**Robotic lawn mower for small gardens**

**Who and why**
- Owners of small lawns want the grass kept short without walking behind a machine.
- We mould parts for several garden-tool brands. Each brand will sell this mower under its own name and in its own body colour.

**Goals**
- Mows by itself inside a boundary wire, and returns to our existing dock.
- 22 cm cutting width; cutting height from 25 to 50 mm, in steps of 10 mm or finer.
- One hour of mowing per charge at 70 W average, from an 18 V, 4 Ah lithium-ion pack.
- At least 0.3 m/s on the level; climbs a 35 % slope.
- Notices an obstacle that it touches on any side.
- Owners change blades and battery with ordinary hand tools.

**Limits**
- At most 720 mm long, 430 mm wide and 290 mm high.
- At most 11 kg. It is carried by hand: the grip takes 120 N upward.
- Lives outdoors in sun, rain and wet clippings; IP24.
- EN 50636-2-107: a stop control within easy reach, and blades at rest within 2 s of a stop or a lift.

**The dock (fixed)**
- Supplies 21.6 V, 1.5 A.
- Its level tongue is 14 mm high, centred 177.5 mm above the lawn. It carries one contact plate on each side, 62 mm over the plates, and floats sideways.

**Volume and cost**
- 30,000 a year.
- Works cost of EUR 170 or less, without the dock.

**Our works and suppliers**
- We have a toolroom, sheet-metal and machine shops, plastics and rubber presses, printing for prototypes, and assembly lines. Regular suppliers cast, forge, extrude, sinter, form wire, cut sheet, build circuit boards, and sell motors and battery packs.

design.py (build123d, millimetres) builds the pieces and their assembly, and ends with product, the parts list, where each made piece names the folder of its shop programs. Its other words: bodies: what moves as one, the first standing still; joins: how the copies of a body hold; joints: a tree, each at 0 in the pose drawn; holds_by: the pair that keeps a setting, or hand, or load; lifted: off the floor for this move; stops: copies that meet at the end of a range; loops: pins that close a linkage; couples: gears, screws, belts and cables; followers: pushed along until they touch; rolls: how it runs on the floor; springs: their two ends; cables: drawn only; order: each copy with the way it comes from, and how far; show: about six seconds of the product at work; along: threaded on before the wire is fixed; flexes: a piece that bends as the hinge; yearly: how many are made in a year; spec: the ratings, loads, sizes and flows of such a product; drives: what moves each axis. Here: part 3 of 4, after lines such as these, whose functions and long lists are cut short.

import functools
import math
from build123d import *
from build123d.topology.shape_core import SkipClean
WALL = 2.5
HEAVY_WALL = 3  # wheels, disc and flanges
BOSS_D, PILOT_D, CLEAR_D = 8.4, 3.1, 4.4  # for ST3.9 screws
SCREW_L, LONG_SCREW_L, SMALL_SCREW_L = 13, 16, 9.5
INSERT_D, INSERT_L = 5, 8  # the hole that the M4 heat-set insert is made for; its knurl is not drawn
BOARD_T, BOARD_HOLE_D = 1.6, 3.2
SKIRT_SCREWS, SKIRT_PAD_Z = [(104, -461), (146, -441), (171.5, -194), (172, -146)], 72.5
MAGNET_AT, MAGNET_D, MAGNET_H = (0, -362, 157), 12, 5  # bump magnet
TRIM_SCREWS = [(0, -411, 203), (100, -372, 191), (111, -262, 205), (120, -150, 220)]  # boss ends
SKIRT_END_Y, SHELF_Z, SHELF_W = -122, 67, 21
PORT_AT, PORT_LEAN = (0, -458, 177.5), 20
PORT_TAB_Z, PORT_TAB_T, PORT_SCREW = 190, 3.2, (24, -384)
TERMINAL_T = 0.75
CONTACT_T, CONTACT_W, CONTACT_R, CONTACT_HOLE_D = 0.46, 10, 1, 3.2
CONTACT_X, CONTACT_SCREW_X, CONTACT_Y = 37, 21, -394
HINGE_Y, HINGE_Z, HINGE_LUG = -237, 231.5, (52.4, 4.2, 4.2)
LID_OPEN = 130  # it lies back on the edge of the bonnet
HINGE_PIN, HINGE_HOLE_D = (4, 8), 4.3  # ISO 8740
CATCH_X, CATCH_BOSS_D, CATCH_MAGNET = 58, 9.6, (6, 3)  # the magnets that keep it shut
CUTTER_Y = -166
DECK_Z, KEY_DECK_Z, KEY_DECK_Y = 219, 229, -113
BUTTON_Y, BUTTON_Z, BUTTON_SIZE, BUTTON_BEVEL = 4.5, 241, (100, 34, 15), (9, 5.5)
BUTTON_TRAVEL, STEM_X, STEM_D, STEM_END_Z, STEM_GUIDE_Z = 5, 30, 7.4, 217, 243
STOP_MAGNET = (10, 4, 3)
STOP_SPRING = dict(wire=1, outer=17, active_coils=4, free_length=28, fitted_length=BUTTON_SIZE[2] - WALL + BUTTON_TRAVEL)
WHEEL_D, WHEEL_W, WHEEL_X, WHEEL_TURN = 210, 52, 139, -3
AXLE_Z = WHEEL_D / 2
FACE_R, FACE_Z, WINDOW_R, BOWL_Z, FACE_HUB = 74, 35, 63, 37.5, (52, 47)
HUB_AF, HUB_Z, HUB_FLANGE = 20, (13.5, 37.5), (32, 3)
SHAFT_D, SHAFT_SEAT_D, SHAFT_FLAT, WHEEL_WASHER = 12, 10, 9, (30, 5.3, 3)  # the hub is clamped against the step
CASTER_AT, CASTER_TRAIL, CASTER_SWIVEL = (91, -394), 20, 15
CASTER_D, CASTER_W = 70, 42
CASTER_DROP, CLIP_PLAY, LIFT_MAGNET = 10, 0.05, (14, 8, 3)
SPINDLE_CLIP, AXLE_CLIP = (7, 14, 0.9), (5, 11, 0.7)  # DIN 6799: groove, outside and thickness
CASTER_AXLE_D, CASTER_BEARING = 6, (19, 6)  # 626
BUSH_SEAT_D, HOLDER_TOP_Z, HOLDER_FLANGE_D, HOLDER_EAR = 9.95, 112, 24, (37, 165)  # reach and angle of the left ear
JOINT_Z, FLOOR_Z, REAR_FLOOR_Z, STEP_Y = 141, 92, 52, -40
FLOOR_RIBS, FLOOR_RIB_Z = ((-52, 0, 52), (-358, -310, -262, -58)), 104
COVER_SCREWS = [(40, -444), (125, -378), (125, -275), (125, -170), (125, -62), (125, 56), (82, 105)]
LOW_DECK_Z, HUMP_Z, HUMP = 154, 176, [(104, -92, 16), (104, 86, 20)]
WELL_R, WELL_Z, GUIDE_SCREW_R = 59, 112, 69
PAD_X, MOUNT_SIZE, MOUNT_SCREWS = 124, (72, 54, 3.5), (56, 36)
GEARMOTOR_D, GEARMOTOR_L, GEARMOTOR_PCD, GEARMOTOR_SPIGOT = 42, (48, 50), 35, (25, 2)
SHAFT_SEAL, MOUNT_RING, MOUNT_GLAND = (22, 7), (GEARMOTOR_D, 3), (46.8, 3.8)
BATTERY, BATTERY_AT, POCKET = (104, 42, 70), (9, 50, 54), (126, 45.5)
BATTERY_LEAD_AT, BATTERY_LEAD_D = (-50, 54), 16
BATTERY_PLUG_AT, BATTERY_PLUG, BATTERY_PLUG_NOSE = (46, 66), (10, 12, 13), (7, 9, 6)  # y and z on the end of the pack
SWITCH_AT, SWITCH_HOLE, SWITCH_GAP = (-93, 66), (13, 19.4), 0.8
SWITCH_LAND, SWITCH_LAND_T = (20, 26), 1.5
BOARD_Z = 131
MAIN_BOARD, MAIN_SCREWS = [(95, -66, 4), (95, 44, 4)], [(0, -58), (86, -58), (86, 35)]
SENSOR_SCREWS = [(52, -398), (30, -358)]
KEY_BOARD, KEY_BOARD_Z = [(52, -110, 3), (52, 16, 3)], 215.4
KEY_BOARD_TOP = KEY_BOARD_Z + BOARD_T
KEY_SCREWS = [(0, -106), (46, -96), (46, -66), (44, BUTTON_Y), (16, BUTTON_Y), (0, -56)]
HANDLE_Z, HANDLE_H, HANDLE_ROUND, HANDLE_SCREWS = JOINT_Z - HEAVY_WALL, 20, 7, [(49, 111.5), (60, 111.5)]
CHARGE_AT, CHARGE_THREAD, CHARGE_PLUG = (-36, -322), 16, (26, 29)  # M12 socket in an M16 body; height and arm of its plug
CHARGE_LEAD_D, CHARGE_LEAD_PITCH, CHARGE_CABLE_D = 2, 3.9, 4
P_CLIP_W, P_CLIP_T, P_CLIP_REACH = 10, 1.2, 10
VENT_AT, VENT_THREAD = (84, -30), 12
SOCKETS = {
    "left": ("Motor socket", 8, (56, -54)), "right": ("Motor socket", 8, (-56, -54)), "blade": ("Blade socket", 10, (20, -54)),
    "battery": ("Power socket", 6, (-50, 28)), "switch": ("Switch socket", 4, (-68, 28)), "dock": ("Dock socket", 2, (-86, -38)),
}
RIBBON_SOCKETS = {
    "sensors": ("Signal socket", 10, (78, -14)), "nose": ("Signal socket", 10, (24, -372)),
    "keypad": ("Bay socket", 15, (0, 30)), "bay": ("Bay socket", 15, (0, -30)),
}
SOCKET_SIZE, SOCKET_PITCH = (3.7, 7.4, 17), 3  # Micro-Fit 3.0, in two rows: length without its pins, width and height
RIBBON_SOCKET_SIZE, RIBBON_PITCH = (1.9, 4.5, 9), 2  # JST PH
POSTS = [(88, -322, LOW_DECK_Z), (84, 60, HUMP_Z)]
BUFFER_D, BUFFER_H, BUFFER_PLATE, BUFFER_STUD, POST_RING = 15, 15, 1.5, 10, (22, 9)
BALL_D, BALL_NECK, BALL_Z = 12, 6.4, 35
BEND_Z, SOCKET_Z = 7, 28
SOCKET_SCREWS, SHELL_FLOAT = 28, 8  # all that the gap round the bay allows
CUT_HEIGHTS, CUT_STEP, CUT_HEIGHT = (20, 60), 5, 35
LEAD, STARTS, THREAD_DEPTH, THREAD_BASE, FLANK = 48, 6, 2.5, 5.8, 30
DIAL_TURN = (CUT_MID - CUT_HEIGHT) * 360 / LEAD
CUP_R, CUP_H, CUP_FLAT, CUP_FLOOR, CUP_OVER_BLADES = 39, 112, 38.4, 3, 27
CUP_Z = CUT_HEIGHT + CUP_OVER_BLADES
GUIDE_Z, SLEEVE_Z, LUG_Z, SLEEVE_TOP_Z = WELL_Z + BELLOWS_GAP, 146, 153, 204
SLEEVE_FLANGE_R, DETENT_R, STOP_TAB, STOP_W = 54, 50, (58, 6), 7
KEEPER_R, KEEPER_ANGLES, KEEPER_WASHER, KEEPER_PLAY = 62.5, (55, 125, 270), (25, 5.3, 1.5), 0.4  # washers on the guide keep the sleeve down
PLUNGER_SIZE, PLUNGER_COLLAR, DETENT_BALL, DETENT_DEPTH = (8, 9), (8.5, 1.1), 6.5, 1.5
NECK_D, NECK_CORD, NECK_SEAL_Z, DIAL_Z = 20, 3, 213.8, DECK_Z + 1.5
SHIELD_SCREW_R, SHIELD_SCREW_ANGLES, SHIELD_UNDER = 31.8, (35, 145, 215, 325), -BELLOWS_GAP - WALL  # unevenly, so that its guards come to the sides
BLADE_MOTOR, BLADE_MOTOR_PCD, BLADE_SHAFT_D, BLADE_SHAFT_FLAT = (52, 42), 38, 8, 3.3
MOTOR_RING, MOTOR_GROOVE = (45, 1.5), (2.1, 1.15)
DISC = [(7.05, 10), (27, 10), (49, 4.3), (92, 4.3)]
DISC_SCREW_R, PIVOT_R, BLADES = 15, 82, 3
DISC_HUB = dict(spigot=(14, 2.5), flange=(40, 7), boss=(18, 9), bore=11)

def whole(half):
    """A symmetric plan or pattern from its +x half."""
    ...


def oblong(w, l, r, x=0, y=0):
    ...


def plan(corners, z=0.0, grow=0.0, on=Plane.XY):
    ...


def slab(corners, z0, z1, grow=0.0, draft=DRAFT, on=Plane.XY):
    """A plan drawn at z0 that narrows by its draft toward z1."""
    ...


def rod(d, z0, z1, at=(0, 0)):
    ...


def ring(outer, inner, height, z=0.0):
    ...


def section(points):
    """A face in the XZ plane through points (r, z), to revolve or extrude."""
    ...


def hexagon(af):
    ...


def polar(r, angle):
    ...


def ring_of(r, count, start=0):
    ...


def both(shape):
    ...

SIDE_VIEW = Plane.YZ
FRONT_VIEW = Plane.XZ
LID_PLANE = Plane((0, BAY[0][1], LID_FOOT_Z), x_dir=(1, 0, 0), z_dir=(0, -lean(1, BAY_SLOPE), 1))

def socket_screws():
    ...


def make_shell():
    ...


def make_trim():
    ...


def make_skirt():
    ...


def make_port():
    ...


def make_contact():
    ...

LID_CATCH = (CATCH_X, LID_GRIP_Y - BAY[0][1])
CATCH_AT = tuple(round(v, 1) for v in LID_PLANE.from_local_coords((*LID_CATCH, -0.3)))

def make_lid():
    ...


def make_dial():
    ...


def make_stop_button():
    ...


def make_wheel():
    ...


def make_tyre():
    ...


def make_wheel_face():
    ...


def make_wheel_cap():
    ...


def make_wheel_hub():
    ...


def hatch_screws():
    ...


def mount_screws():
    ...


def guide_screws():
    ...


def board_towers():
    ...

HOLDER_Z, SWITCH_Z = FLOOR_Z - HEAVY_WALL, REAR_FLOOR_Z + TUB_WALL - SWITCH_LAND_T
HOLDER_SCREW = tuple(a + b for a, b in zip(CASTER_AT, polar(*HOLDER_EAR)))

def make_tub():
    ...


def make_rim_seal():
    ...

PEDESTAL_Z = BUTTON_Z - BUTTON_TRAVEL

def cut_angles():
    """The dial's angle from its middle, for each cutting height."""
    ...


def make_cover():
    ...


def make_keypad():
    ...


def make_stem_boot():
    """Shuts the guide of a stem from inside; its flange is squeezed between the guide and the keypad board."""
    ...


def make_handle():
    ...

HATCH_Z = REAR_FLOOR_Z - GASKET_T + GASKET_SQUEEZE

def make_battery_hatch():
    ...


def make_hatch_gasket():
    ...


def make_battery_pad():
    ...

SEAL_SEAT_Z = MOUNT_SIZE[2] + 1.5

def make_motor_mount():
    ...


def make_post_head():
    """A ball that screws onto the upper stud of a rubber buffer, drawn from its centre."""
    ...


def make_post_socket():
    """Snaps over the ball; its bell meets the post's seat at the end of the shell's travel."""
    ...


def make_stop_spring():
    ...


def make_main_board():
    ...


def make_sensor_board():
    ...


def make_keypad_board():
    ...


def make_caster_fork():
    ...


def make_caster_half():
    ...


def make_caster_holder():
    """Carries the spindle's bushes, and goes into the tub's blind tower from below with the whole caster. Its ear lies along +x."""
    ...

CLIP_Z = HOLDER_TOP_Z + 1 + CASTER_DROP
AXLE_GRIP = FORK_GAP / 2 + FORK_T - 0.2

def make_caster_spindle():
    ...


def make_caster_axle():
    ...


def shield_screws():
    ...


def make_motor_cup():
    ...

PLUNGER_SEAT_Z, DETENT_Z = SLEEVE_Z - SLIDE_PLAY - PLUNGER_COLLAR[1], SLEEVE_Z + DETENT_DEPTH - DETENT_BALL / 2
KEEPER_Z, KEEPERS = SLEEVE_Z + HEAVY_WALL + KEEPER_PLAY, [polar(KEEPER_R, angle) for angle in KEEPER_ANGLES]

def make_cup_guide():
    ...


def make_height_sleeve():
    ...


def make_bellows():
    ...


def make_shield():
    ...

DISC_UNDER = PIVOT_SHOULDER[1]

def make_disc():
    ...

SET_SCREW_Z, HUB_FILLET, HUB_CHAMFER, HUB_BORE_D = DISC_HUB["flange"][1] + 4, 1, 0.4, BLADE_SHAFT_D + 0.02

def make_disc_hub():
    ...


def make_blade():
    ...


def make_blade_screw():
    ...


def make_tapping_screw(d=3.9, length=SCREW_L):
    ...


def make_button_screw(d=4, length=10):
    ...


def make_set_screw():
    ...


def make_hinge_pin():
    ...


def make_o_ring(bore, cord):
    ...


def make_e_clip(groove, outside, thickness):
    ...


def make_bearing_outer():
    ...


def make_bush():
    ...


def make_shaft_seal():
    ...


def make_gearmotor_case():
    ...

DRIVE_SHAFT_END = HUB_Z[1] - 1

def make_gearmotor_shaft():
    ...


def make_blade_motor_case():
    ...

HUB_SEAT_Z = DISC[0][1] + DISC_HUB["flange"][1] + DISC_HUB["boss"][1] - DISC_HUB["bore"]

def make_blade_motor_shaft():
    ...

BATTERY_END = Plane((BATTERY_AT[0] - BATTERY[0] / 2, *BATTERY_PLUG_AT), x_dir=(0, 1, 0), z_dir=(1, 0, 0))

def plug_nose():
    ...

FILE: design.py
def make_battery():
    with BuildPart() as pack:
        Box(*BATTERY, align=(Align.CENTER, Align.CENTER, Align.MIN))
        fillet(pack.edges().filter_by(Axis.Z), 9)
        add(Pos(BATTERY_AT).inverse() * BATTERY_END.location * plug_nose(), mode=Mode.SUBTRACT)
    return pack.part


def make_battery_plug():
    w, l, depth = BATTERY_PLUG
    with BuildPart() as plug:
        add([slab(oblong(w, l, 1), 0, -depth, 0, 0), plug_nose()])
    return plug.part


def make_buffer_plate():
    with BuildPart() as plate:
        add([rod(BUFFER_D - 0.6, 0, BUFFER_PLATE), rod(4, -BUFFER_STUD, 0)])  # M4
        chamfer(plate.edges().group_by(Axis.Z)[0], 0.5)
    return plate.part


def make_main_switch():
    catch = -SWITCH_LAND_T - SWITCH_GAP - 0.05
    with BuildPart() as switch:
        add([slab(oblong(23, 17, 0.5), 0, 2, 0, 0), slab(oblong(19, 12.7, 0.5), 0, -11, 0, 0)])
        add(slab([(-8.3, 2), (8.3, 2), (8.3, 5.1), (0, 3.1), (-8.3, 3.1)], -5, 5, 0, 0, FRONT_VIEW))
        with GridLocations(7, 0, 2, 1):
            add(slab(oblong(0.8, 4.8, 0), -11, -17.1, 0, 0))
        add(both(slab([(9.5, catch), (9.5, -9), (10.1, catch)], -3, 3, 0, 0, FRONT_VIEW)))  # its snaps
    return switch.part


def make_switch_gasket():
    with BuildPart() as gasket:
        with BuildSketch():
            RectangleRounded(23, 17, 0.5)
            RectangleRounded(19, 12.7, 0.5, mode=Mode.SUBTRACT)
        extrude(amount=-1)
    return gasket.part


CHARGE_FACE, CHARGE_TAIL, CHARGE_REACH = 4, 15, 8.5


def make_charge_socket():
    with BuildPart() as socket:
        add([rod(CHARGE_THREAD, -CHARGE_TAIL, 0), rod(20, 0, CHARGE_FACE)])
        chamfer(socket.edges().group_by(Axis.Z)[-1], 0.4)
        add(rod(12, CHARGE_FACE - CHARGE_REACH - 0.5, CHARGE_FACE), mode=Mode.SUBTRACT)  # M12 x 1
        with GridLocations(CHARGE_LEAD_PITCH, 0, 2, 1):
            add(rod(1.4, -CHARGE_TAIL - 4, -CHARGE_TAIL))
    return socket.part


def make_charge_plug():
    high, arm = CHARGE_PLUG
    with BuildPart() as plug:
        add([rod(12, 0, CHARGE_REACH), rod(20, CHARGE_REACH, 14), rod(19, 14, high + 9.5), Pos(0, 0, high) * (SIDE_VIEW * rod(15, 0, arm))])
        fillet(plug.edges().group_by(Axis.Z)[-1], 1.5)
    return plug.part


def make_vent():
    """Its membrane, under the cap, passes air and sound but no water."""
    with BuildPart() as vent:
        add([rod(VENT_THREAD, -10, 0), slab(hexagon(16), 0, 3.4, 0, 0), rod(13, 3.4, 4.4), rod(15.6, 4.4, 7)])
        add(rod(7, -10, 3), mode=Mode.SUBTRACT)
    return vent.part


def make_panel_nut(thread, af, thickness):
    with BuildPart() as nut:
        extrude(plan(hexagon(af)), amount=thickness)
        add(rod(thread, 0, thickness), mode=Mode.SUBTRACT)
    return nut.part


def make_ring_terminal():
    with BuildPart() as terminal:
        with BuildSketch():
            Circle(2.85)
            with Locations((3, 0)):
                Rectangle(6, 2.8)
            Circle(1.6, mode=Mode.SUBTRACT)
        extrude(amount=TERMINAL_T)
        add(Pos(0, 0, 2.15) * (SIDE_VIEW * rod(4.3, 5, 15)))
    return terminal.part


def make_p_clip():
    """The cable runs along y over the origin, and the screw stands at +x."""
    t, r, bend, end = P_CLIP_T, (CHARGE_CABLE_D + P_CLIP_T) / 2, 1 + P_CLIP_T / 2, P_CLIP_REACH + 5
    axis_z, leg_z = r + t / 2, 1.5 * t + 0.2
    fall = math.degrees(math.asin((axis_z - leg_z - bend) / (r + bend)))
    bend_x = polar(r + bend, fall)[0]
    with BuildPart() as clip:
        with BuildLine(Plane.XZ) as path:
            Line((end, t / 2), (0, t / 2))
            CenterArc((0, axis_z), r, -90, -270 - fall)
            CenterArc((bend_x, leg_z + bend), bend, 180 - fall, 90 + fall)
            Line((bend_x, leg_z), (end, leg_z))
        with BuildSketch(Plane((end, 0, t / 2), x_dir=(0, 1, 0), z_dir=(-1, 0, 0))):
            Rectangle(P_CLIP_W, t)
        sweep(path=path.line)
        add(rod(CLEAR_D, 0, 3 * t, (P_CLIP_REACH, 0)), mode=Mode.SUBTRACT)
        fillet(clip.edges().filter_by(Axis.Z).group_by(Axis.X)[-1], 0.4 * P_CLIP_W)
    return clip.part


def make_socket(name):
    """A board socket with its keyed, latched plug in it."""
    if name in SOCKETS:
        (w, l, h), row = SOCKET_SIZE, SOCKETS[name][1] / 2 * SOCKET_PITCH
    else:
        (w, l, h), row = RIBBON_SOCKET_SIZE, RIBBON_SOCKETS[name][1] * RIBBON_PITCH
    w += row
    with BuildPart() as socket:
        add([slab(oblong(w, l, 0.4), 0, 0.6 * h, 0, 0), slab(oblong(w - 1.4, l - 1.4, 0.4), 0, h, 0, 0)])
        add(slab([(l / 2 - 1, 0.35 * h), (l / 2 + 1.4, 0.35 * h), (l / 2 + 2, 0.95 * h), (l / 2 - 1, 0.8 * h)], -2, 2, 0, 0, SIDE_VIEW))
    return socket.part


def make_plunger_body():
    (d, l), (collar_d, collar_t), ball = PLUNGER_SIZE, PLUNGER_COLLAR, DETENT_BALL / 2
    with BuildPart() as body:
        revolve(section([(0, collar_t - l), (d / 2 - 0.4, collar_t - l), (d / 2, collar_t - l + 1), (d / 2, 0), (collar_d / 2, 0), (collar_d / 2, collar_t), (ball - 0.25, collar_t), (ball + 0.05, 0.4), (ball + 0.05, -5.6), (0, -5.6)]))
    return body.part


def make_plunger_ball():
    with BuildPart() as ball:
        Sphere(DETENT_BALL / 2)
    return ball.part


# ---------------------------------------------------------------- places
SIDES = (1, -1)  # left, right
DOWN = Rot(180, 0, 0)
FACING_TAIL = Rot(-90, 0, 0)
PADS = [Location((s * PAD_X, 0, AXLE_Z), (0, s * 90, 0)) * Rot(0, 0, 90) for s in SIDES]
WHEELS = [pad * Location((0, 0, WHEEL_X - PAD_X), (0, 0, s * WHEEL_TURN)) for s, pad in zip(SIDES, PADS)]
SWIVELS = [Location((s * CASTER_AT[0], CASTER_AT[1], 0), (0, 0, CASTER_SWIVEL)) for s in SIDES]
CASTERS = [swivel * Location((0, CASTER_TRAIL, CASTER_D / 2), (0, 90, 0)) for swivel in SWIVELS]
CUTTER = Pos(0, CUTTER_Y, 0)
CUP = CUTTER * Location((0, 0, CUP_Z), (0, 0, 90))
SPINDLE = CUTTER * Pos(0, 0, CUT_HEIGHT)
PIVOTS = [SPINDLE * Rot(0, 0, 360 * k / BLADES) * Pos(PIVOT_R, 0, 0) for k in range(BLADES)]
CONTACTS = [Location((0, CONTACT_Y, PORT_AT[2]), (0, turn, 0)) for turn in (0, 180)]
TERMINALS = [Pos(s * CONTACT_SCREW_X, CONTACT_Y + CONTACT_T, PORT_AT[2]) * FACING_TAIL * Rot(0, 0, 90) for s in SIDES]
SWITCH = Pos(*SWITCH_AT, SWITCH_Z - SWITCH_GAP) * DOWN * Rot(0, 0, 90)
STEMS = whole([(STEM_X, BUTTON_Y)])
BOARD_TOP, CHARGE_PLUG_Z = BOARD_Z + BOARD_T, LOW_DECK_Z + CHARGE_FACE - CHARGE_REACH
SOCKET_AT = {name: at for name, (_, _, at) in {**SOCKETS, **RIBBON_SOCKETS}.items()}
HOLDERS = [Location((s * CASTER_AT[0], CASTER_AT[1], 0), (0, 0, 90 + s * (HOLDER_EAR[1] - 90))) for s in SIDES]
PORT_TAB_UNDER, P_CLIP_STACK = PORT_TAB_Z - PORT_TAB_T, 2 * P_CLIP_T + 0.2

if __name__ == "__main__":
    screw, long_screw, small_screw = make_tapping_screw(), make_tapping_screw(length=LONG_SCREW_L), make_tapping_screw(2.9, SMALL_SCREW_L)
    m4_screw, m5_screw = make_button_screw(), make_button_screw(5, 16)
    wheel, tyre, wheel_face, wheel_cap, wheel_hub = make_wheel(), make_tyre(), make_wheel_face(), make_wheel_cap(), make_wheel_hub()
    mount, gearmotor_case, gearmotor_shaft = make_motor_mount(), make_gearmotor_case(), make_gearmotor_shaft()
    fork, caster_half, caster_spindle, caster_axle = make_caster_fork(), make_caster_half(), make_caster_spindle(), make_caster_axle()
    caster_holder = make_caster_holder()
    buffer_plate, post_head, post_socket = make_buffer_plate(), make_post_head(), make_post_socket()
    insert, catch_magnet = ring(INSERT_D, 4, INSERT_L, -INSERT_L), ring(CATCH_MAGNET[0], 0, CATCH_MAGNET[1])
    contact, blade, blade_screw = make_contact(), make_blade(), make_blade_screw()
    bearing_z = CASTER_W / 2 - CASTER_BEARING[1]
    assembly = Compound(children=[
        Location() * make_tub(),  # Tub-1
        Location() * make_cover(),  # Cover-1
        Location() * make_rim_seal(),  # Rim seal-1
        *[Pos(*at, JOINT_Z + WALL) * screw for at in whole(COVER_SCREWS)],  # Cover screw
        Location() * make_handle(),  # Handle-1
        *[Pos(*at, JOINT_Z) * screw for at in whole(HANDLE_SCREWS)],  # Handle screw
        Location() * make_shell(),  # Shell-1
        Location() * make_trim(),  # Trim-1
        *[Pos(x, y, z - WALL) * DOWN * screw for x, y, z in whole(TRIM_SCREWS)],  # Trim screw
        Location() * make_skirt(),  # Skirt-1
        *[Pos(*at, SHELF_Z) * DOWN * long_screw for at in whole(SKIRT_SCREWS)],  # Skirt screw
        Location() * make_port(),  # Port-1
        Pos(PORT_SCREW[0], PORT_SCREW[1] + P_CLIP_REACH, PORT_TAB_UNDER) * DOWN * Rot(0, 0, 90) * make_p_clip(),  # Cable clip-1
        *[Pos(*at, PORT_TAB_UNDER - stack) * DOWN * long_screw for at, stack in zip(whole([PORT_SCREW]), (P_CLIP_STACK, 0))],  # Port screw
        *[place * contact for place in CONTACTS],  # Charging contact
        *[place * make_ring_terminal() for place in TERMINALS],  # Ring terminal
        *[place * Pos(0, 0, TERMINAL_T) * small_screw for place in TERMINALS],  # Contact screw
        Pos(MAGNET_AT) * ring(MAGNET_D, 0, MAGNET_H),  # Bump magnet-1
        *[Pos(at) * insert for at in whole(POSTS)],  # Seat insert
        *[Pos(at) * buffer_plate for at in whole(POSTS)],  # Buffer foot
        *[Pos(at) * ring(BUFFER_D, 0, BUFFER_H - 2 * BUFFER_PLATE, BUFFER_PLATE) for at in whole(POSTS)],  # Buffer rubber
        *[Pos(x, y, z + BUFFER_H) * DOWN * buffer_plate for x, y, z in whole(POSTS)],  # Buffer top
        *[Pos(x, y, z + BUFFER_H) * DOWN * insert for x, y, z in whole(POSTS)],  # Head insert
        *[Pos(x, y, z + BALL_Z) * post_head for x, y, z in whole(POSTS)],  # Post head
        *[Pos(x, y, z + SOCKET_Z) * post_socket for x, y, z in whole(POSTS)],  # Post socket
        *[Pos(x, y, z - HEAVY_WALL) * DOWN * screw for x, y, z in whole(socket_screws())],  # Socket screw
        LID_PLANE.location * make_lid(),  # Lid-1
        *[LID_PLANE.location * Pos(*at, 0.1) * catch_magnet for at in whole([LID_CATCH])],  # Lid magnet
        *[Pos(at) * DOWN * catch_magnet for at in whole([CATCH_AT])],  # Catch magnet
        *[Location((s * (HINGE_LUG[0] - HINGE_PIN[1] / 2), HINGE_Y, HINGE_Z), (0, s * 90, 0)) * make_hinge_pin() for s in SIDES],  # Hinge pin
        CUTTER * Location((0, 0, DIAL_Z), (0, 0, DIAL_TURN)) * make_dial(),  # Dial-1
        Pos(0, BUTTON_Y, BUTTON_Z) * make_stop_button(),  # Stop button-1
        *[Pos(*at, PEDESTAL_Z) * make_stop_spring() for at in STEMS],  # Stop spring
        *[Pos(*at, STEM_END_Z) * DOWN * ring(*STOP_MAGNET) for at in STEMS],  # Stop magnet
        *[Pos(*at, STEM_END_Z - STOP_MAGNET[2]) * DOWN * screw for at in STEMS],  # Button screw
        *[Pos(*at, KEY_BOARD_TOP) * make_stem_boot() for at in STEMS],  # Stem boot
        Location() * make_keypad(),  # Keypad-1
        Pos(0, 0, KEY_BOARD_Z) * make_keypad_board(),  # Keypad board-1
        *[Pos(*at, KEY_BOARD_Z) * DOWN * small_screw for at in whole(KEY_SCREWS)],  # Keypad screw
        Pos(0, 0, BOARD_Z) * make_main_board(),  # Main board-1
        Pos(0, 0, BOARD_Z) * make_sensor_board(),  # Sensor board-1
        *[Pos(*at, BOARD_TOP) * small_screw for at in whole(MAIN_SCREWS) + whole(SENSOR_SCREWS)],  # Board screw
        *[Pos(*SOCKET_AT[name], BOARD_TOP) * make_socket(name) for name in ("left", "right")],  # Motor socket
        Pos(*SOCKET_AT["blade"], BOARD_TOP) * make_socket("blade"),  # Blade socket-1
        Pos(*SOCKET_AT["battery"], BOARD_TOP) * make_socket("battery"),  # Power socket-1
        Pos(*SOCKET_AT["switch"], BOARD_TOP) * make_socket("switch"),  # Switch socket-1
        Pos(*SOCKET_AT["dock"], BOARD_TOP) * make_socket("dock"),  # Dock socket-1
        *[Pos(*SOCKET_AT[name], BOARD_TOP) * make_socket(name) for name in ("sensors", "nose")],  # Signal socket
        Pos(*SOCKET_AT["keypad"], BOARD_TOP) * make_socket("keypad"),  # Bay socket-1
        Pos(*SOCKET_AT["bay"], KEY_BOARD_Z) * DOWN * make_socket("bay"),  # Bay socket-2
        Pos(*CHARGE_AT, LOW_DECK_Z) * make_charge_socket(),  # Charge socket-1
        Pos(*CHARGE_AT, LOW_DECK_Z - WALL) * DOWN * make_panel_nut(CHARGE_THREAD, 19, 3),  # Socket nut-1
        Pos(*CHARGE_AT, CHARGE_PLUG_Z) * make_charge_plug(),  # Charge plug-1
        Pos(*VENT_AT, HUMP_Z) * make_vent(),  # Vent-1
        Pos(*VENT_AT, HUMP_Z - WALL) * DOWN * make_panel_nut(VENT_THREAD, 17, 5),  # Vent nut-1
        SWITCH * make_main_switch(),  # Main switch-1
        SWITCH * make_switch_gasket(),  # Switch gasket-1
        Pos(BATTERY_AT) * make_battery(),  # Battery-1
        BATTERY_END.location * make_battery_plug(),  # Battery plug-1
        Pos(*BATTERY_AT[:2], HATCH_Z) * make_battery_pad(),  # Battery pad-1
        Pos(0, BATTERY_AT[1], HATCH_Z) * make_hatch_gasket(),  # Hatch gasket-1
        Location() * make_battery_hatch(),  # Battery hatch-1
        *[Pos(*at, HATCH_Z - WALL) * DOWN * screw for at in hatch_screws()],  # Hatch screw
        *[pad * mount for pad in PADS],  # Motor mount
        *[pad * gearmotor_case for pad in PADS],  # Gearmotor case
        *[place * gearmotor_shaft for place in WHEELS],  # Gearmotor shaft

        *[pad * Pos(0, 0, SEAL_SEAT_Z) * make_shaft_seal() for pad in PADS],  # Shaft seal
        *[pad * Pos(0, 0, -MOUNT_GLAND[1] / 2) * make_o_ring(*MOUNT_RING) for pad in PADS],  # Mount O-ring
        *[pad * Pos(*at, MOUNT_SIZE[2]) * m4_screw for pad in PADS for at in ring_of(GEARMOTOR_PCD / 2, 4, 45)],  # Gearmotor screw
        *[pad * Pos(*at, MOUNT_SIZE[2]) * screw for pad in PADS for at in mount_screws()],  # Mount screw
        *[place * wheel_hub for place in WHEELS],  # Wheel hub
        *[place * wheel for place in WHEELS],  # Wheel
        *[place * tyre for place in WHEELS],  # Tyre
        *[place * wheel_face for place in WHEELS],  # Wheel face
        *[place * Pos(0, 0, HUB_Z[1]) * ring(*WHEEL_WASHER) for place in WHEELS],  # Wheel washer
        *[place * Pos(0, 0, HUB_Z[1] + WHEEL_WASHER[2]) * m5_screw for place in WHEELS],  # Wheel screw
        *[place * Pos(0, 0, FACE_HUB[1]) * wheel_cap for place in WHEELS],  # Wheel cap
        *[place * caster_holder for place in HOLDERS],  # Caster holder
        *[Pos(*at, HOLDER_Z) * DOWN * screw for at in whole([HOLDER_SCREW])],  # Holder screw
        *[swivel * place * make_bush() for swivel in SWIVELS for place in (Pos(0, 0, HOLDER_Z) * DOWN, Pos(0, 0, HOLDER_TOP_Z))],  # Caster bush
        *[swivel * fork for swivel in SWIVELS],  # Caster fork
        *[swivel * caster_spindle for swivel in SWIVELS],  # Caster spindle
        *[swivel * Pos(0, 0, CLIP_Z) * make_e_clip(*SPINDLE_CLIP) for swivel in SWIVELS],  # Spindle clip
        *[swivel * Pos(0, 0, CLIP_Z + SPINDLE_CLIP[2] + CLIP_PLAY) * ring(*LIFT_MAGNET) for swivel in SWIVELS],  # Lift magnet
        *[place * caster_axle for place in CASTERS],  # Caster axle
        *[place * Pos(0, 0, AXLE_GRIP) * make_e_clip(*AXLE_CLIP) for place in CASTERS],  # Axle clip
        *[place * side * Pos(0, 0, CASTER_W / 2) * ring(12, 6.4, 1.6) for place in CASTERS for side in (Location(), DOWN)],  # Caster washer
        *[place * side * Pos(0, 0, bearing_z) * ring(10.2, CASTER_AXLE_D, CASTER_BEARING[1]) for place in CASTERS for side in (Location(), DOWN)],  # Bearing inner
        *[place * side * Pos(0, 0, bearing_z) * make_bearing_outer() for place in CASTERS for side in (Location(), DOWN)],  # Bearing outer
        *[place * side * caster_half for place in CASTERS for side in (Location(), DOWN * Rot(0, 0, 90))],  # Caster half
        CUTTER * make_cup_guide(),  # Cup guide-1
        *[CUTTER * Pos(*at, GUIDE_Z + HEAVY_WALL) * screw for at in guide_screws()],  # Guide screw
        CUTTER * Pos(0, -DETENT_R, PLUNGER_SEAT_Z) * make_plunger_body(),  # Plunger body-1
        CUTTER * Pos(0, -DETENT_R, DETENT_Z) * make_plunger_ball(),  # Plunger ball-1
        CUTTER * Rot(0, 0, DIAL_TURN) * make_height_sleeve(),  # Height sleeve-1
        *[CUTTER * Pos(*at, KEEPER_Z) * ring(*KEEPER_WASHER) for at in KEEPERS],  # Keeper washer
        *[CUTTER * Pos(*at, KEEPER_Z + KEEPER_WASHER[2]) * screw for at in KEEPERS],  # Keeper screw
        CUTTER * Pos(0, 0, NECK_SEAL_Z) * make_o_ring(NECK_D, NECK_CORD),  # Neck O-ring-1
        CUP * make_motor_cup(),  # Motor cup-1
        CUP * make_bellows(),  # Bellows-1
        CUP * make_shield(),  # Shield-1
        *[CUP * Pos(*at, SHIELD_UNDER) * DOWN * screw for at in shield_screws()],  # Shield screw
        CUP * Pos(0, 0, CUP_FLOOR - MOTOR_GROOVE[1] / 2) * make_o_ring(*MOTOR_RING),  # Motor O-ring-1
        CUP * Pos(0, 0, CUP_FLOOR) * make_blade_motor_case(),  # Blade motor case-1
        *[CUP * Pos(*at, 0) * DOWN * m4_screw for at in ring_of(BLADE_MOTOR_PCD / 2, 4)],  # Blade motor screw
        SPINDLE * make_blade_motor_shaft(),  # Blade motor shaft-1
        SPINDLE * Pos(0, 0, DISC[0][1]) * make_disc_hub(),  # Disc hub-1
        SPINDLE * Location((BLADE_SHAFT_FLAT + 5, 0, DISC[0][1] + SET_SCREW_Z), (0, 90, 0)) * make_set_screw(),  # Set screw-1
        SPINDLE * Pos(0, 0, DISC[0][1] - DISC_HUB["spigot"][1]) * DOWN * make_button_screw(4, 14),  # Hub screw-1
        SPINDLE * make_disc(),  # Disc-1
        *[SPINDLE * Pos(*at, DISC[0][1] - HEAVY_WALL) * DOWN * m4_screw for at in ring_of(DISC_SCREW_R, BLADES, 60)],  # Disc screw
        *[pivot * Pos(0, 0, DISC_UNDER) * DOWN * insert for pivot in PIVOTS],  # Disc insert
        *[pivot * blade for pivot in PIVOTS],  # Blade
        *[pivot * blade_screw for pivot in PIVOTS],  # Blade screw
    ])


# ---------------------------------------------------------------- product
GREY, BLACK, ORANGE, RED = "#5d6f80 plastic", "#17181a plastic", "#f9a61a plastic", "#c4161c plastic"
UP, BELOW, AHEAD, ASTERN = [0, 0, 1], [0, 0, -1], [0, -1, 0], [0, 1, 0]
GEARMOTOR = "brushless gear motor 42 mm, 18 V 20 W, 120:1, 33 rpm, 3 N m, Hall sensors, stepped shaft, lead with plug from its end face"
CUTTER_MOTOR = "brushless motor 52 mm, 18 V 60 W, 2900 rpm, sealed ball bearings, Hall sensors, lead with plug"
PLUNGER = "ball spring plunger 8 x 9, smooth body with collar, 1.9 stroke, stainless, 7 to 12.5 N"
ROCKER = "sealed rocker switch with panel gasket, cut-out 19.4 x 13, for panels of 0.8 to 2.5 mm, 1-pole, 10 A 24 V DC, IP65"
CASTER_BALL_BEARING = "sealed ball bearing 626-2RS, 6 x 19 x 6"
BUFFER = "rubber buffer mount 15 x 15 M4, two studs 10 mm"
PANEL_SOCKET = "sealed M12 A panel socket, 3 pins, 4 A, M16 x 1.5 body with nut"  # shell, insert, contacts and seal are drawn as one
VENT = "breather plug M12 x 1.5 with membrane and O-ring, nylon, IP68"


def made(name, material, finish, **more):
    return {name: {"folder": name.lower().replace(" ", "_"), "material": material, "finish": finish, **more}}


def bought(what, *names, **more):
    return {name: {"bought": what, **more} for name in names}


def tapped(d, pitch, places, z0, z1, male=False):
    return [{"male": male, "d": d, "pitch": pitch, "from": [*at, z0], "to": [*at, z1]} for at in places]


def some(name, count, lot=0):
    """The names of count copies of a piece; lot 1 is the next count of them."""
    return [f"{name}-{lot * count + k + 1}" for k in range(count)]


def one_each(k, *names):
    return [f"{name}-{k + 1}" for name in names]


def put(copies, way=None, travel=30, **more):
    return {"put": [copies] if isinstance(copies, str) else copies, **({"from": list(way), "travel": travel} if way else {}), **more}


def group(name, way, travel, *steps):
    return [{"group": name, "steps": list(steps)}, put("@" + name, way, travel)]


def axis_of(place, way=(0, 0, 1)):
    return [round(v, 4) for v in (place * Pos(*way)).position - place.position]


def drive_steps(k):
    out, inward = [SIDES[k], 0, 0], [-SIDES[k], 0, 0]
    return group(
        f"drive {k + 1}", out, 130,
        put(f"Motor mount-{k + 1}"),
        put(f"Shaft seal-{k + 1}", out),
        put(one_each(k, "Gearmotor case", "Gearmotor shaft"), inward, 70),
        put(some("Gearmotor screw", 4, k), out),
        put(f"Mount O-ring-{k + 1}", inward, 120),
    ) + [put(some("Mount screw", 4, k), out)]


def wheel_steps(k):
    out = [SIDES[k], 0, 0]
    return [
        put(f"Wheel hub-{k + 1}", out, 40),
        *group(f"wheel {k + 1}", out, 70, put(f"Wheel-{k + 1}"), put(f"Tyre-{k + 1}", out, 60)),
        *(put(copy, out, 40) for copy in one_each(k, "Wheel face", "Wheel washer", "Wheel screw", "Wheel cap")),
    ]


def caster_steps(k):
    axle, back = axis_of(CASTERS[k]), axis_of(CASTERS[k], (0, 0, -1))
    halves, inners, outers = (some(name, 2, k) for name in ("Caster half", "Bearing inner", "Bearing outer"))
    wheel = group(
        f"caster wheel {k + 1}", BELOW, 70,
        put(halves[0]), put(halves[1], back), put([inners[0], outers[0]], axle), put([inners[1], outers[1]], back),
        *(put(washer, way) for washer, way in zip(some("Caster washer", 2, k), (axle, back))),
    )
    bushes = some("Caster bush", 2, k)
    holder = group(f"holder {k + 1}", UP, 45, put(f"Caster holder-{k + 1}"), put(bushes[0], BELOW), put(bushes[1], UP))
    return wheel[:1] + holder[:1] + group(
        f"caster {k + 1}", BELOW, 70,
        put(f"Caster fork-{k + 1}"),
        put(f"Caster spindle-{k + 1}", UP),
        wheel[1],
        put(f"Caster axle-{k + 1}", back, 70),
        put(f"Axle clip-{k + 1}", axis_of(CASTERS[k], (-1, 0, 0)), 15),
        holder[1],
        put(f"Spindle clip-{k + 1}", axis_of(SWIVELS[k], (-1, 0, 0)), 12),
        put(f"Lift magnet-{k + 1}", UP),
    ) + [put(f"Holder screw-{k + 1}", BELOW, 80)]


def lead(d, colour, *corners):
    """A cable by its ends and corners, (x, y, z) or (x, y, z, body), with an arc round each corner."""
    places, bodies = [Vector(*c[:3]) for c in corners], [c[3] if c[3:] else "chassis" for c in corners]
    ways = [(b - a).normalized() for a, b in zip(places, places[1:])]
    through = [(bodies[0], places[0], ways[0])]
    for body, p, a, b in zip(bodies[1:], places[1:], ways, ways[1:]):
        half = math.radians(a.get_angle(b)) / 2
        r = BEND_RADII * d / min(1, 2 * half)  # shallow corners are swept wider
        back, middle = r * math.tan(half), p + (b - a).normalized() * (r / math.cos(half) - r)
        through += [(body, p - a * back, a), (body, middle, (a + b).normalized()), (body, p + b * back, b)]
    through.append((bodies[-1], places[-1], ways[-1]))
    return {"d": d, "finish": f"{colour} rubber", "through": [[body, [round(v, 2) for v in p], [round(v, 3) for v in way]] for body, p, way in through]}


def into_plug(name, run, rise, side=0):
    """The end of a lead that comes along y and drops into a plug on the main board."""
    (x, y), top = SOCKET_AT[name], BOARD_TOP + (SOCKET_SIZE if name in SOCKETS else RIBBON_SOCKET_SIZE)[2]
    return (x + side, y + run, top + rise), (x + side, y, top + rise), (x + side, y, top)


def wheel_lead(s, hand):
    """It leaves the motor's end face, so that it goes through the tub's bore ahead of the motor."""
    end, (x, y), low = PAD_X - sum(GEARMOTOR_L), SOCKET_AT[hand], FLOOR_RIB_Z + 8
    return lead(4.5, "black", (s * end, -12, AXLE_Z), (s * (end - 14.5), -12, AXLE_Z), (s * (end - 14.5), y - 30, low), (x, y - 30, low), *into_plug(hand, -30, 15))


def blade_lead():
    """It stands in a free loop inside the sleeve, which gives the slack for the height's travel."""
    loop_z, slot_z = SLEEVE_TOP_Z - 22, SLEEVE_Z - 5.5
    motor = (0, CUTTER_Y - 20, CUP_Z + CUP_FLOOR + BLADE_MOTOR[1] - 1, "carriage")
    return lead(4.5, "black", motor, (0, CUTTER_Y - 20, loop_z), (0, CUTTER_Y + 10, loop_z), (0, CUTTER_Y + 10, slot_z), (0, CUTTER_Y + 66, slot_z), *into_plug("blade", -24, 15))


def battery_lead(colour, side):
    """Its bow lets the pack down far enough to pull the plug."""
    (x, y), (plug_y, plug_z) = (BATTERY_LEAD_AT[0] + side, BATTERY_LEAD_AT[1]), BATTERY_PLUG_AT
    bow = [(x, plug_y, plug_z + BATTERY_PLUG[1] / 2), (x, plug_y, plug_z + 16), (x, y + 16, plug_z + 16), (x, y + 16, plug_z + 44), (x, y, plug_z + 44), (x, y, BOARD_Z)]
    return lead(2.4, colour, *bow, *into_plug("battery", 20, 8.5, side))


def switch_lead(side):
    x, y = SWITCH_AT[0], SWITCH_AT[1] + 3.5 * side
    return lead(2.4, "red", (x, y, SWITCH_Z - SWITCH_GAP + 17.1), (x, y, FLOOR_Z), *into_plug("switch", 26 + 2 * side, 8.5, 2 * side))


SHEATH_END = (PORT_SCREW[0] - P_CLIP_W + 1, PORT_SCREW[1] + P_CLIP_REACH, PORT_TAB_UNDER - P_CLIP_T - CHARGE_CABLE_D / 2)


def port_cable():
    """The clip on the port takes its pull. Its loop of 400 mm on the deck lets the shell stand beside the chassis while it is plugged in."""
    (x, y, z), deck, (high, arm), (plug_x, plug_y) = SHEATH_END, LOW_DECK_Z + 3.4, CHARGE_PLUG, CHARGE_AT
    loop = [(48, y, z, "shell"), (48, y, deck), (48, plug_y + 62, deck), (-48, plug_y + 62, deck), (-48, plug_y + 34, deck), (22, plug_y + 34, deck)]
    return lead(CHARGE_CABLE_D, "black", (x, y, z, "shell"), *loop, (22, plug_y, CHARGE_PLUG_Z + high), (plug_x + arm, plug_y, CHARGE_PLUG_Z + high))


def contact_lead(s, colour):
    """A core of the port's cable, from the end of its sheath to a contact."""
    (x, y, z), low, terminal = SHEATH_END, LOW_DECK_Z + 2.2, (s * CONTACT_SCREW_X, CONTACT_Y + 2.6)
    drop = (min(terminal[0], x - 8), y + s * CHARGE_LEAD_D / 2)
    return lead(CHARGE_LEAD_D, colour, *((*p, "shell") for p in ((x, drop[1], z), (*drop, z), (*drop, low), (*terminal, low), (*terminal, PORT_AT[2] - 15))))


def charge_lead(s, colour):
    side, plug = s * CHARGE_LEAD_PITCH / 2, SOCKET_AT["dock"]
    (x, y), low = (CHARGE_AT[0] + side, CHARGE_AT[1]), BOARD_Z - 8
    return lead(CHARGE_LEAD_D, colour, (x, y, LOW_DECK_Z - CHARGE_TAIL - 4), (x, y, low), (plug[0] + side, y + 60, low), (plug[0] + side, plug[1] - 50, JOINT_Z), *into_plug("dock", -16, 7.5, side))


def nose_ribbon():
    (x, y), run_z = SOCKET_AT["nose"], BOARD_TOP + RIBBON_SOCKET_SIZE[2] + 5
    return lead(1.2, "grey", (x, y, run_z - 5), (x, y, run_z), (x, y + 16, run_z), (SOCKET_AT["sensors"][0], y + 120, BOARD_Z - 5), *into_plug("sensors", -16, 5))


def bay_ribbon():
    """Its folds give 330 mm, so that the cover can lie beside the tub while it is plugged in."""
    (x, y), top = SOCKET_AT["bay"], KEY_BOARD_Z - RIBBON_SOCKET_SIZE[2]
    return lead(1.2, "grey", (x, y, top), (x, y, top - 10), (x, y + 42, top - 10), (x, y + 42, top - 22), (x, y - 64, top - 22), *into_plug("keypad", y - 64 - SOCKET_AT["keypad"][1], 28))


BEND_RADII = 3.1  # diameters
LID_AXIS, CUTTER_AXIS = [0, HINGE_Y, HINGE_Z], [0, CUTTER_Y, DECK_Z]
HANDS = ("left", "right")
MAIN_SOCKETS = [*some("Motor socket", 2), *one_each(0, "Blade socket", "Power socket", "Switch socket", "Dock socket", "Signal socket", "Bay socket")]
POST_NAMES, BALLS = ("front left post", "rear left post", "rear right post", "front right post"), [[x, y, z + BALL_Z] for x, y, z in whole(POSTS)]
POST_BEND = round(math.degrees(math.asin(SHELL_FLOAT / (BALL_Z - BEND_Z))), 1)

product = {
    "name": "Robotic lawn mower, 22 cm, 4 Ah",
    "yearly": 30000,
    "pieces": {
        **made("Tub", "PP-GF30", BLACK),
        **made("Cover", "PC-ABS", BLACK),
        **made("Rim seal", "silicone", "grey rubber"),
        **made("Handle", "PP", BLACK),
        **made("Shell", "ASA", GREY),
        **made("Trim", "ASA", "#0a0a0b plastic"),
        **made("Skirt", "PP", BLACK),
        **made("Port", "PC-ABS V0", BLACK),
        **made("Charging contact", "phosphor bronze", "nickel", flexible=True),
        **made("Post head", "PA6", "white plastic"),
        **made("Post socket", "TPU", "black rubber"),
        **made("Lid", "PC", "clear"),
        **made("Dial", "ASA", ORANGE),
        **made("Stop button", "ASA", RED),
        **made("Stop spring", "stainless steel 304", "stainless steel"),
        **made("Stem boot", "silicone", "grey rubber"),
        **made("Keypad", "silicone", "#f9a61a rubber"),
        **made("Keypad board", "FR4", "green"),
        **made("Main board", "FR4", "green"),
        **made("Sensor board", "FR4", "green"),
        **made("Battery pad", "foam", "black foam"),
        **made("Hatch gasket", "foam", "black foam"),  # closed-cell EPDM
        **made("Battery hatch", "PC-ABS V0", BLACK),
        **made("Motor mount", "PA6-GF30", BLACK),
        **made("Wheel hub", "sintered steel", "zinc steel"),
        **made("Wheel", "PP", BLACK),
        **made("Tyre", "TPE", "black rubber"),
        **made("Wheel face", "ASA", ORANGE),
        **made("Wheel cap", "ASA", ORANGE),
        **made("Caster holder", "PA6-GF30", BLACK),
        **made("Caster fork", "PA6-GF30", BLACK),
        **made("Caster spindle", "stainless steel 304", "stainless steel"),
        **made("Caster axle", "stainless steel 304", "stainless steel"),
        **made("Caster half", "PP", BLACK),
        **made("Cup guide", "PP-GF30", BLACK),
        **made("Height sleeve", "acetal (POM)", "white plastic"),
        **made("Motor cup", "PA6-GF30", BLACK),
        **made("Bellows", "rubber EPDM", "black rubber"),
        **made("Shield", "PP-GF30", BLACK),
        **made("Disc hub", "aluminium 6061-T6", "aluminium"),
        **made("Disc", "PA6-GF30", BLACK),
        **made("Blade", "stainless steel 420", "stainless steel"),
        **made("Blade screw", "stainless steel 304", "stainless steel"),
        **bought("TAPPING 3.9x13", *(f"{name} screw" for name in ("Cover", "Handle", "Trim", "Socket", "Button", "Hatch", "Mount", "Holder", "Guide", "Keeper", "Shield")), finish="stainless steel"),
        **bought("TAPPING 3.9x16", "Skirt screw", "Port screw", finish="stainless steel"),
        **bought("TAPPING 2.9x9.5", "Contact screw", "Keypad screw", "Board screw", finish="stainless steel"),
        # These machine screws, the blade screws and the buffers' studs go in with thread locker, which is not listed as a join
        **bought("ISO7380 M4x10", "Gearmotor screw", "Blade motor screw", "Disc screw", finish="stainless steel"),
        **bought("ISO7380 M4x14", "Hub screw", finish="stainless steel"),
        **bought("ISO7380 M5x16", "Wheel screw", finish="stainless steel"),
        **bought("ISO4026 M4x5", "Set screw", finish="stainless steel"),
        **bought("INSERT M4x8", "Disc insert", "Seat insert", "Head insert"),
        **bought("grooved pin ISO 8740 4 x 8, stainless", "Hinge pin", material="stainless steel 303", finish="stainless steel", grams=0.8),
        **bought("ISO7089 M6", "Caster washer", finish="stainless steel"),
        **bought("heavy washer 5.3 x 30 x 3, stainless", "Wheel washer", material="stainless steel 304", finish="stainless steel", grams=16),
        **bought("large or penny washer M5, 25 x 1.5, zinc steel", "Keeper washer", material="mild steel", finish="zinc steel", grams=5.5),
        **bought("nylon P-clip 4 mm, 10 wide, M4, black", "Cable clip", material="PA6", finish=BLACK, grams=0.55, flexible=True),
        **bought("DIN6799 7", "Spindle clip", finish="stainless steel"),
        **bought("DIN6799 5", "Axle clip", finish="stainless steel"),
        **bought(CASTER_BALL_BEARING, "Bearing inner", material="bearing steel 100Cr6", finish="steel", grams=2.4),
        **bought(CASTER_BALL_BEARING, "Bearing outer", material="bearing steel 100Cr6", finish="steel", grams=5.8),
        **bought("flanged plain bush 8 x 10 x 10, flange 15, plastic", "Caster bush", material="acetal (POM)", finish="grey plastic", grams=0.55),
        **bought("rotary shaft seal 12 x 22 x 7, type AS, nbr", "Shaft seal", material="rubber", finish="black rubber", grams=4.1),
        **bought("ORING 42x3", "Mount O-ring"),
        **bought("ORING 45x1.5", "Motor O-ring"),
        **bought("ORING 20x3", "Neck O-ring"),
        **bought("MAGNET 12x5", "Bump magnet"),
        **bought("MAGNET 6x3", "Lid magnet", "Catch magnet"),
        **bought(BUFFER, "Buffer foot", "Buffer top", material="steel", finish="zinc steel", grams=2.9, threads=tapped(4, 0.7, [(0, 0)], 0, -BUFFER_STUD, True)),
        **bought(BUFFER, "Buffer rubber", material="rubber", finish="black rubber", grams=2.4, flexible=True),
        # The stop magnets go on with their marked north face down, toward the screw's head.
        **bought("ring magnet 10 x 4 x 3, magnetised along, north face marked, neodymium", "Stop magnet", material="neodymium", finish="nickel", grams=1.5),
        **bought("ring magnet 14 x 8 x 3, magnetised along, epoxy coated, neodymium", "Lift magnet", material="neodymium", finish="black paint", grams=2.3),
        **bought(PLUNGER, "Plunger body", material="stainless steel 303", finish="stainless steel", grams=1.5),
        **bought(PLUNGER, "Plunger ball", material="stainless steel 420", finish="stainless steel", grams=1.1),
        **bought(GEARMOTOR, "Gearmotor case", material="steel", finish="zinc steel", grams=595, threads=tapped(4, 0.7, ring_of(GEARMOTOR_PCD / 2, 4, 45), 0, -9)),
        **bought(GEARMOTOR, "Gearmotor shaft", material="steel", finish="steel", grams=55, threads=tapped(5, 0.8, [(0, 0)], DRIVE_SHAFT_END, DRIVE_SHAFT_END - 17)),
        **bought(CUTTER_MOTOR, "Blade motor case", material="steel", finish="blackened steel", grams=440, threads=tapped(4, 0.7, ring_of(BLADE_MOTOR_PCD / 2, 4), 0, 9)),
        **bought(CUTTER_MOTOR, "Blade motor shaft", material="steel", finish="steel", grams=13, threads=tapped(4, 0.7, [(0, 0)], HUB_SEAT_Z, HUB_SEAT_Z + 9)),
        **bought("lithium-ion battery pack 18 V 4 Ah, 5S2P 18650, with protection board, thermistor and socket", "Battery", material="ABS", finish="blue plastic", grams=700),
        **bought("angled battery plug, keyed and latching, 3 pins, 15 A", "Battery plug", material="PA6 V0", finish=BLACK, grams=3),
        **bought(ROCKER, "Main switch", material="PA6 V0", finish=BLACK, grams=5),
        **bought(ROCKER, "Switch gasket", material="silicone", finish="black rubber", grams=0.2),
        **bought(PANEL_SOCKET, "Charge socket", material="brass", finish="nickel", grams=20.6,
                 threads=tapped(CHARGE_THREAD, 1.5, [(0, 0)], 0, -CHARGE_TAIL, True) + tapped(12, 1, [(0, 0)], CHARGE_FACE, CHARGE_FACE - CHARGE_REACH - 0.5)),
        **bought(PANEL_SOCKET, "Socket nut", material="brass", finish="nickel", grams=2.8, threads=tapped(CHARGE_THREAD, 1.5, [(0, 0)], 0, 3)),
        # Only its ring turns to screw it in; ring and body are drawn as one
        **bought("moulded circular plug M12 A, angled, with a 2-core cable of 4 mm, 4 A, IP67", "Charge plug", material="TPU", finish=BLACK, grams=22, threads=tapped(12, 1, [(0, 0)], CHARGE_REACH, 0, True)),
        **bought(VENT, "Vent", material="PA6", finish=BLACK, grams=2.5, threads=tapped(VENT_THREAD, 1.5, [(0, 0)], 0, -10, True)),
        **bought(VENT, "Vent nut", material="PA6", finish=BLACK, grams=1, threads=tapped(VENT_THREAD, 1.5, [(0, 0)], 0, 5)),
        **bought("insulated ring lug, 3.2 mm eye, for 0.75 mm2 wire", "Ring terminal", material="copper", finish="tin", grams=0.6),
        # Each socket is drawn as one piece with the plug that sits in it
        **{piece: {"bought": f"board socket with latching plug, {pins} pins, 3 mm pitch, 8.5 A", "material": "PA6 V0", "finish": BLACK, "grams": round(0.6 + 0.3 * pins, 1)} for piece, pins, _ in SOCKETS.values()},
        **{piece: {"bought": f"board socket with keyed plug, {pins} pins, 2 mm pitch, 2 A", "material": "PA6 V0", "finish": "white plastic", "grams": round(0.12 * pins, 1)} for piece, pins, _ in RIBBON_SOCKETS.values()},
    },
    "bodies": {
        "chassis": ["Tub-1"],
        "shell": ["Shell-1", "Trim-1", "Skirt-1", "Port-1", "Cable clip-1", "Bump magnet-1", *some("Trim screw", len(whole(TRIM_SCREWS))), *some("Skirt screw", 2 * len(SKIRT_SCREWS)), *some("Post socket", 4), *some("Socket screw", 8),
                  *(copy for name in ("Port screw", "Charging contact", "Ring terminal", "Contact screw") for copy in some(name, 2))],
        **{name: one_each(k, "Post head", "Head insert", "Buffer top") for k, name in enumerate(POST_NAMES)},
        "lid": ["Lid-1", *some("Lid magnet", 2)],
        "stop button": ["Stop button-1", *some("Stop magnet", 2), *some("Button screw", 2)],
        "dial": ["Dial-1", "Height sleeve-1"],
        "detent": ["Plunger ball-1"],
        "carriage": ["Motor cup-1", "Shield-1", "Blade motor case-1", "Motor O-ring-1", *some("Shield screw", 4), *some("Blade motor screw", 4)],
        "cutter": ["Blade motor shaft-1", "Disc hub-1", "Set screw-1", "Hub screw-1", "Disc-1", *(copy for name in ("Disc screw", "Disc insert", "Blade screw") for copy in some(name, BLADES))],
        **{f"blade {k + 1}": [f"Blade-{k + 1}"] for k in range(BLADES)},
        **{f"{hand} wheel": one_each(k, "Gearmotor shaft", "Wheel hub", "Wheel", "Tyre", "Wheel face", "Wheel washer", "Wheel screw", "Wheel cap") for k, hand in enumerate(HANDS)},
        **{f"{hand} fork": [*one_each(k, "Caster fork", "Caster spindle", "Spindle clip", "Lift magnet", "Caster axle", "Axle clip"), *some("Caster washer", 2, k), *some("Bearing inner", 2, k)] for k, hand in enumerate(HANDS)},
        **{f"{hand} caster": [*some("Caster half", 2, k), *some("Bearing outer", 2, k)] for k, hand in enumerate(HANDS)},
    },
    "joins": [
        ["Bump magnet-1", "Shell-1", "glue"],
        ["Dial-1", "Height sleeve-1", "snap"],  # its barbs, like those of the wheel caps, are ramped, so that it can be pulled off for service
        ["Plunger body-1", "Cup guide-1", "press"],  # its collar takes the load
        ["Battery plug-1", "Battery-1", "press"],  # plugged in, and held by its contacts and latch
        ["Main switch-1", "Tub-1", "snap"],
        ["Battery pad-1", "Battery hatch-1", "glue"],
        *([f"{name} magnet-{k}", holder, "glue"] for k in (1, 2) for name, holder in (("Lid", "Lid-1"), ("Catch", "Cover-1"))),
        *([copy, "Cover-1", "press"] for copy in some("Hinge pin", 2)),
        *([copy, f"Caster holder-{k + 1}", "press"] for k in (0, 1) for copy in some("Caster bush", 2, k)),  # captive between the spindle's collar and its clip
        # The inserts are melted in on their knurls
        *([copy, "Cover-1", "press"] for copy in some("Seat insert", 4)),
        *([*one_each(k, "Head insert", "Post head"), "press"] for k in range(4)),
        *([copy, "Disc-1", "press"] for copy in some("Disc insert", BLADES)),
        *([f"Bearing outer-{k}", f"Caster half-{k}", "snap"] for k in (1, 2, 3, 4)),
        *([copy, "Main board-1", "solder"] for copy in MAIN_SOCKETS),
        ["Signal socket-2", "Sensor board-1", "solder"],
        ["Bay socket-2", "Keypad board-1", "solder"],
        *([*one_each(k, a, b), how] for k in (0, 1) for a, b, how in (
            ("Tyre", "Wheel", "overmould"), ("Wheel cap", "Wheel face", "snap"), ("Shaft seal", "Motor mount", "press"), ("Caster spindle", "Caster fork", "press"),
            ("Lift magnet", "Caster spindle", "glue"), ("Spindle clip", "Caster spindle", "snap"), ("Axle clip", "Caster axle", "snap"))),
        *([*some("Caster half", 2, k), "weld"] for k in (0, 1)),  # ultrasonic; the ridge that melts is not drawn
    ],
    "joints": [
        *({"name": f"{hand} wheel", "type": "hinge", "on": "chassis", "moves": f"{hand} wheel", "at": [s * WHEEL_X, 0, AXLE_Z], "axis": [1, 0, 0]} for s, hand in zip(SIDES, HANDS)),
        *({"name": f"{hand} fork", "type": "turn-slide", "on": "chassis", "moves": f"{hand} fork", "at": [s * CASTER_AT[0], CASTER_AT[1], HOLDER_Z], "axis": UP, "range": {"slide": [-CASTER_DROP, 0]}, "lifted": True} for s, hand in zip(SIDES, HANDS)),
        *({"name": f"{hand} caster", "type": "hinge", "on": f"{hand} fork", "moves": f"{hand} caster", "at": list(place.position), "axis": axis_of(place)} for place, hand in zip(CASTERS, HANDS)),
        {"name": "dial", "type": "hinge", "on": "chassis", "moves": "dial", "at": CUTTER_AXIS, "axis": UP, "range": [min(cut_angles()) - DIAL_TURN, max(cut_angles()) - DIAL_TURN], "holds_by": ["Plunger ball-1", "Height sleeve-1"]},
        {"name": "detent", "type": "slide", "on": "chassis", "moves": "detent", "at": [0, CUTTER_Y - DETENT_R, DETENT_Z], "axis": UP, "range": [-DETENT_DEPTH - 0.1, 0]},
        {"name": "height", "type": "slide", "on": "chassis", "moves": "carriage", "at": CUTTER_AXIS, "axis": UP, "range": [h - CUT_HEIGHT for h in CUT_HEIGHTS]},
        {"name": "cutter", "type": "hinge", "on": "carriage", "moves": "cutter", "at": [0, CUTTER_Y, CUP_Z], "axis": UP},
        *({"name": f"blade {k + 1}", "type": "hinge", "on": "cutter", "moves": f"blade {k + 1}", "at": list(pivot.position), "axis": UP} for k, pivot in enumerate(PIVOTS)),
        # Two pairs of magnets keep the lid shut, and its weight keeps it open
        {"name": "lid", "type": "hinge", "on": "chassis", "moves": "lid", "at": LID_AXIS, "axis": [1, 0, 0], "range": [0, LID_OPEN], "holds_by": "hand"},
        {"name": "stop", "type": "slide", "on": "chassis", "moves": "stop button", "at": [0, BUTTON_Y, BUTTON_Z], "axis": BELOW, "range": [0, BUTTON_TRAVEL]},
        # The four buffers bend alike, so that the shell shifts without tilting. They bend sideways too, by 2 mm at the nose; only fore and aft is listed
        *({"name": name, "type": "hinge", "on": "chassis", "moves": name, "at": [x, y, z + BEND_Z], "axis": [-1, 0, 0], "range": [-POST_BEND, POST_BEND], "flexes": f"Buffer rubber-{k + 1}"} for k, (name, (x, y, z)) in enumerate(zip(POST_NAMES, whole(POSTS)))),
        {"name": "shell", "type": "ball", "on": POST_NAMES[0], "moves": "shell", "at": BALLS[0], "axis": UP, "range": [-POST_BEND, POST_BEND]},
    ],
    "loops": [{"between": ["shell", name], "type": "ball", "at": at, "axis": UP} for name, at in zip(POST_NAMES[1:], BALLS[1:])],
    "stops": [
        {"joint": "lid", "at": 0, "between": ["Lid-1", "Cover-1"]},
        {"joint": "lid", "at": LID_OPEN, "between": ["Lid-1", "Shell-1"]},
        {"joint": "stop", "at": 0, "between": ["Stop magnet-1", "Cover-1"]},
        {"joint": "stop", "at": BUTTON_TRAVEL, "between": ["Stop button-1", "Cover-1"]},
        *({"joint": "dial", "at": end - DIAL_TURN, "between": ["Height sleeve-1", "Cup guide-1"]} for end in (min(cut_angles()), max(cut_angles()))),
        *({"joint": POST_NAMES[0], "at": s * POST_BEND, "between": ["Post socket-1", "Cover-1"]} for s in SIDES),
        *({"joint": f"{hand} fork.slide", "at": at, "between": [f"{name}-{k + 1}", f"Caster bush-{2 * k + bush}"]} for k, hand in enumerate(HANDS) for at, name, bush in ((0, "Caster spindle", 1), (-CASTER_DROP, "Spindle clip", 2))),
    ],
    "couples": [{"follows": "height", "drive": "dial", "ratio": -LEAD / 360, "starts": STARTS, "between": ["Motor cup-1", "Height sleeve-1"]}],
    "followers": [{"joint": "detent", "between": ["Plunger ball-1", "Height sleeve-1"], "toward": 1}],
    "springs": [
        *({"copy": f"Stop spring-{k + 1}", "from": ["chassis", [*at, PEDESTAL_Z]], "to": ["stop button", [*at, PEDESTAL_Z + STOP_SPRING["fitted_length"]]]} for k, at in enumerate(STEMS)),
        {"copy": "Bellows-1", "from": ["carriage", [0, CUTTER_Y, CUP_Z]], "to": ["chassis", [0, CUTTER_Y, WELL_Z]]},  # a seal that stretches, clamped at both ends
    ],
    "rolls": {"along": AHEAD, "wheels": [wheel for k, hand in enumerate(HANDS) for wheel in ([f"{hand} wheel", f"Tyre-{k + 1}"], [f"{hand} caster", *some("Caster half", 2, k)])]},
    "drives": [
        *({"joint": f"{hand} wheel", "by": one_each(k, "Gearmotor case", "Gearmotor shaft"), "rated": 3, "peak": 7, "speed": 33 * 6} for k, hand in enumerate(HANDS)),
        {"joint": "cutter", "by": ["Blade motor case-1", "Blade motor shaft-1"], "rated": 0.16, "peak": 0.3, "speed": 2900 * 6},
    ],
    # Rails: VBAT, 15 to 21 V, 6 A at rated load and 8 A at most, from the pack through a 10 A fuse and the main switch; +12V 0.05 A,
    # +5V 0.6 A and +3V3 0.5 A from regulators on the main board. A diode across the switch, cathode to the pack, holds VBAT under
    # 22 V when the mower is pushed while it is switched off.
    # Charging: the dock gives 21.6 V 1.5 A through the nose contacts, their plug, a 3 A fuse, a transistor, a diode and a shunt to the
    # pack's side of the main switch, so that a mower that is switched off is dead on its dock too. The controller reads the pack's
    # thermistor by the third battery lead, and turns the transistor on only between 0 and 45 C, until the pack is full. Where a flat
    # pack has cut itself off, the rising rail turns the transistor on for a moment, so that the dock starts the controller.
    # Left, right and blade motor: one three-phase driver and one shunt each on the main board, by an 8-core lead (phases, Hall sensors,
    # their supply). The drivers limit the peak currents: 2.3 A for each wheel, 6.2 A for the blade. The wheels' currents also tell
    # the controller that the handle has met something in reverse, or that the tail has been lifted.
    # Boundary coils, two linear Hall sensors for lift and a three-axis one for bumps: sensor board, by the nose ribbon.
    # Keys, four lamps and two stop Hall switches: keypad board, by the bay ribbon. Either stop switch clears a latch of its own, which
    # cuts all three drivers and brakes the blade on resistors in 1.6 s, whatever the controller does. Only the start key sets it again.
    # The ribbons are flat, and are given by their thickness
    "cables": [
        *(wheel_lead(s, hand) for s, hand in zip(SIDES, HANDS)),
        blade_lead(),
        *(battery_lead(colour, side) for colour, side in (("red", -3), ("white", 0), ("black", 3))),
        *(switch_lead(side) for side in SIDES),
        *(route(s, colour) for route in (contact_lead, charge_lead) for s, colour in zip(SIDES, ("red", "black"))),
        port_cable(),
        nose_ribbon(),
        bay_ribbon(),
    ],
    "order": [
        put("Tub-1"),
        *caster_steps(0), *caster_steps(1),
        *drive_steps(0), *drive_steps(1),
        put(["Main switch-1", "Switch gasket-1"], BELOW),
        put("Bellows-1", UP, 90),
        *group("guide", UP, 40, put("Cup guide-1"), put(["Plunger body-1", "Plunger ball-1"], UP)),
        put(some("Guide screw", 4), UP),
        *group(
            "height unit", UP, 120,
            put("Motor cup-1"),
            put("Motor O-ring-1", UP, 120),
            put(["Blade motor case-1", "Blade motor shaft-1"], UP, 140),
            put(some("Blade motor screw", 4), BELOW),
            put("Disc hub-1", BELOW),
            put("Hub screw-1", BELOW),
            put("Set screw-1", [1, 0, 0]),
            put("Height sleeve-1", UP, 36, lead=LEAD, at=CUTTER_AXIS),
            put("Neck O-ring-1", UP, 40)),
        put(some("Keeper washer", len(KEEPERS)), UP, 70),
        put(some("Keeper screw", len(KEEPERS)), UP, 70),
        *group("main board", UP, 30, put("Main board-1"), put(MAIN_SOCKETS, UP)),
        *group("sensor board", UP, 30, put("Sensor board-1"), put("Signal socket-2", UP)),
        put(some("Board screw", len(board_towers())), UP),
        put("Rim seal-1", UP),
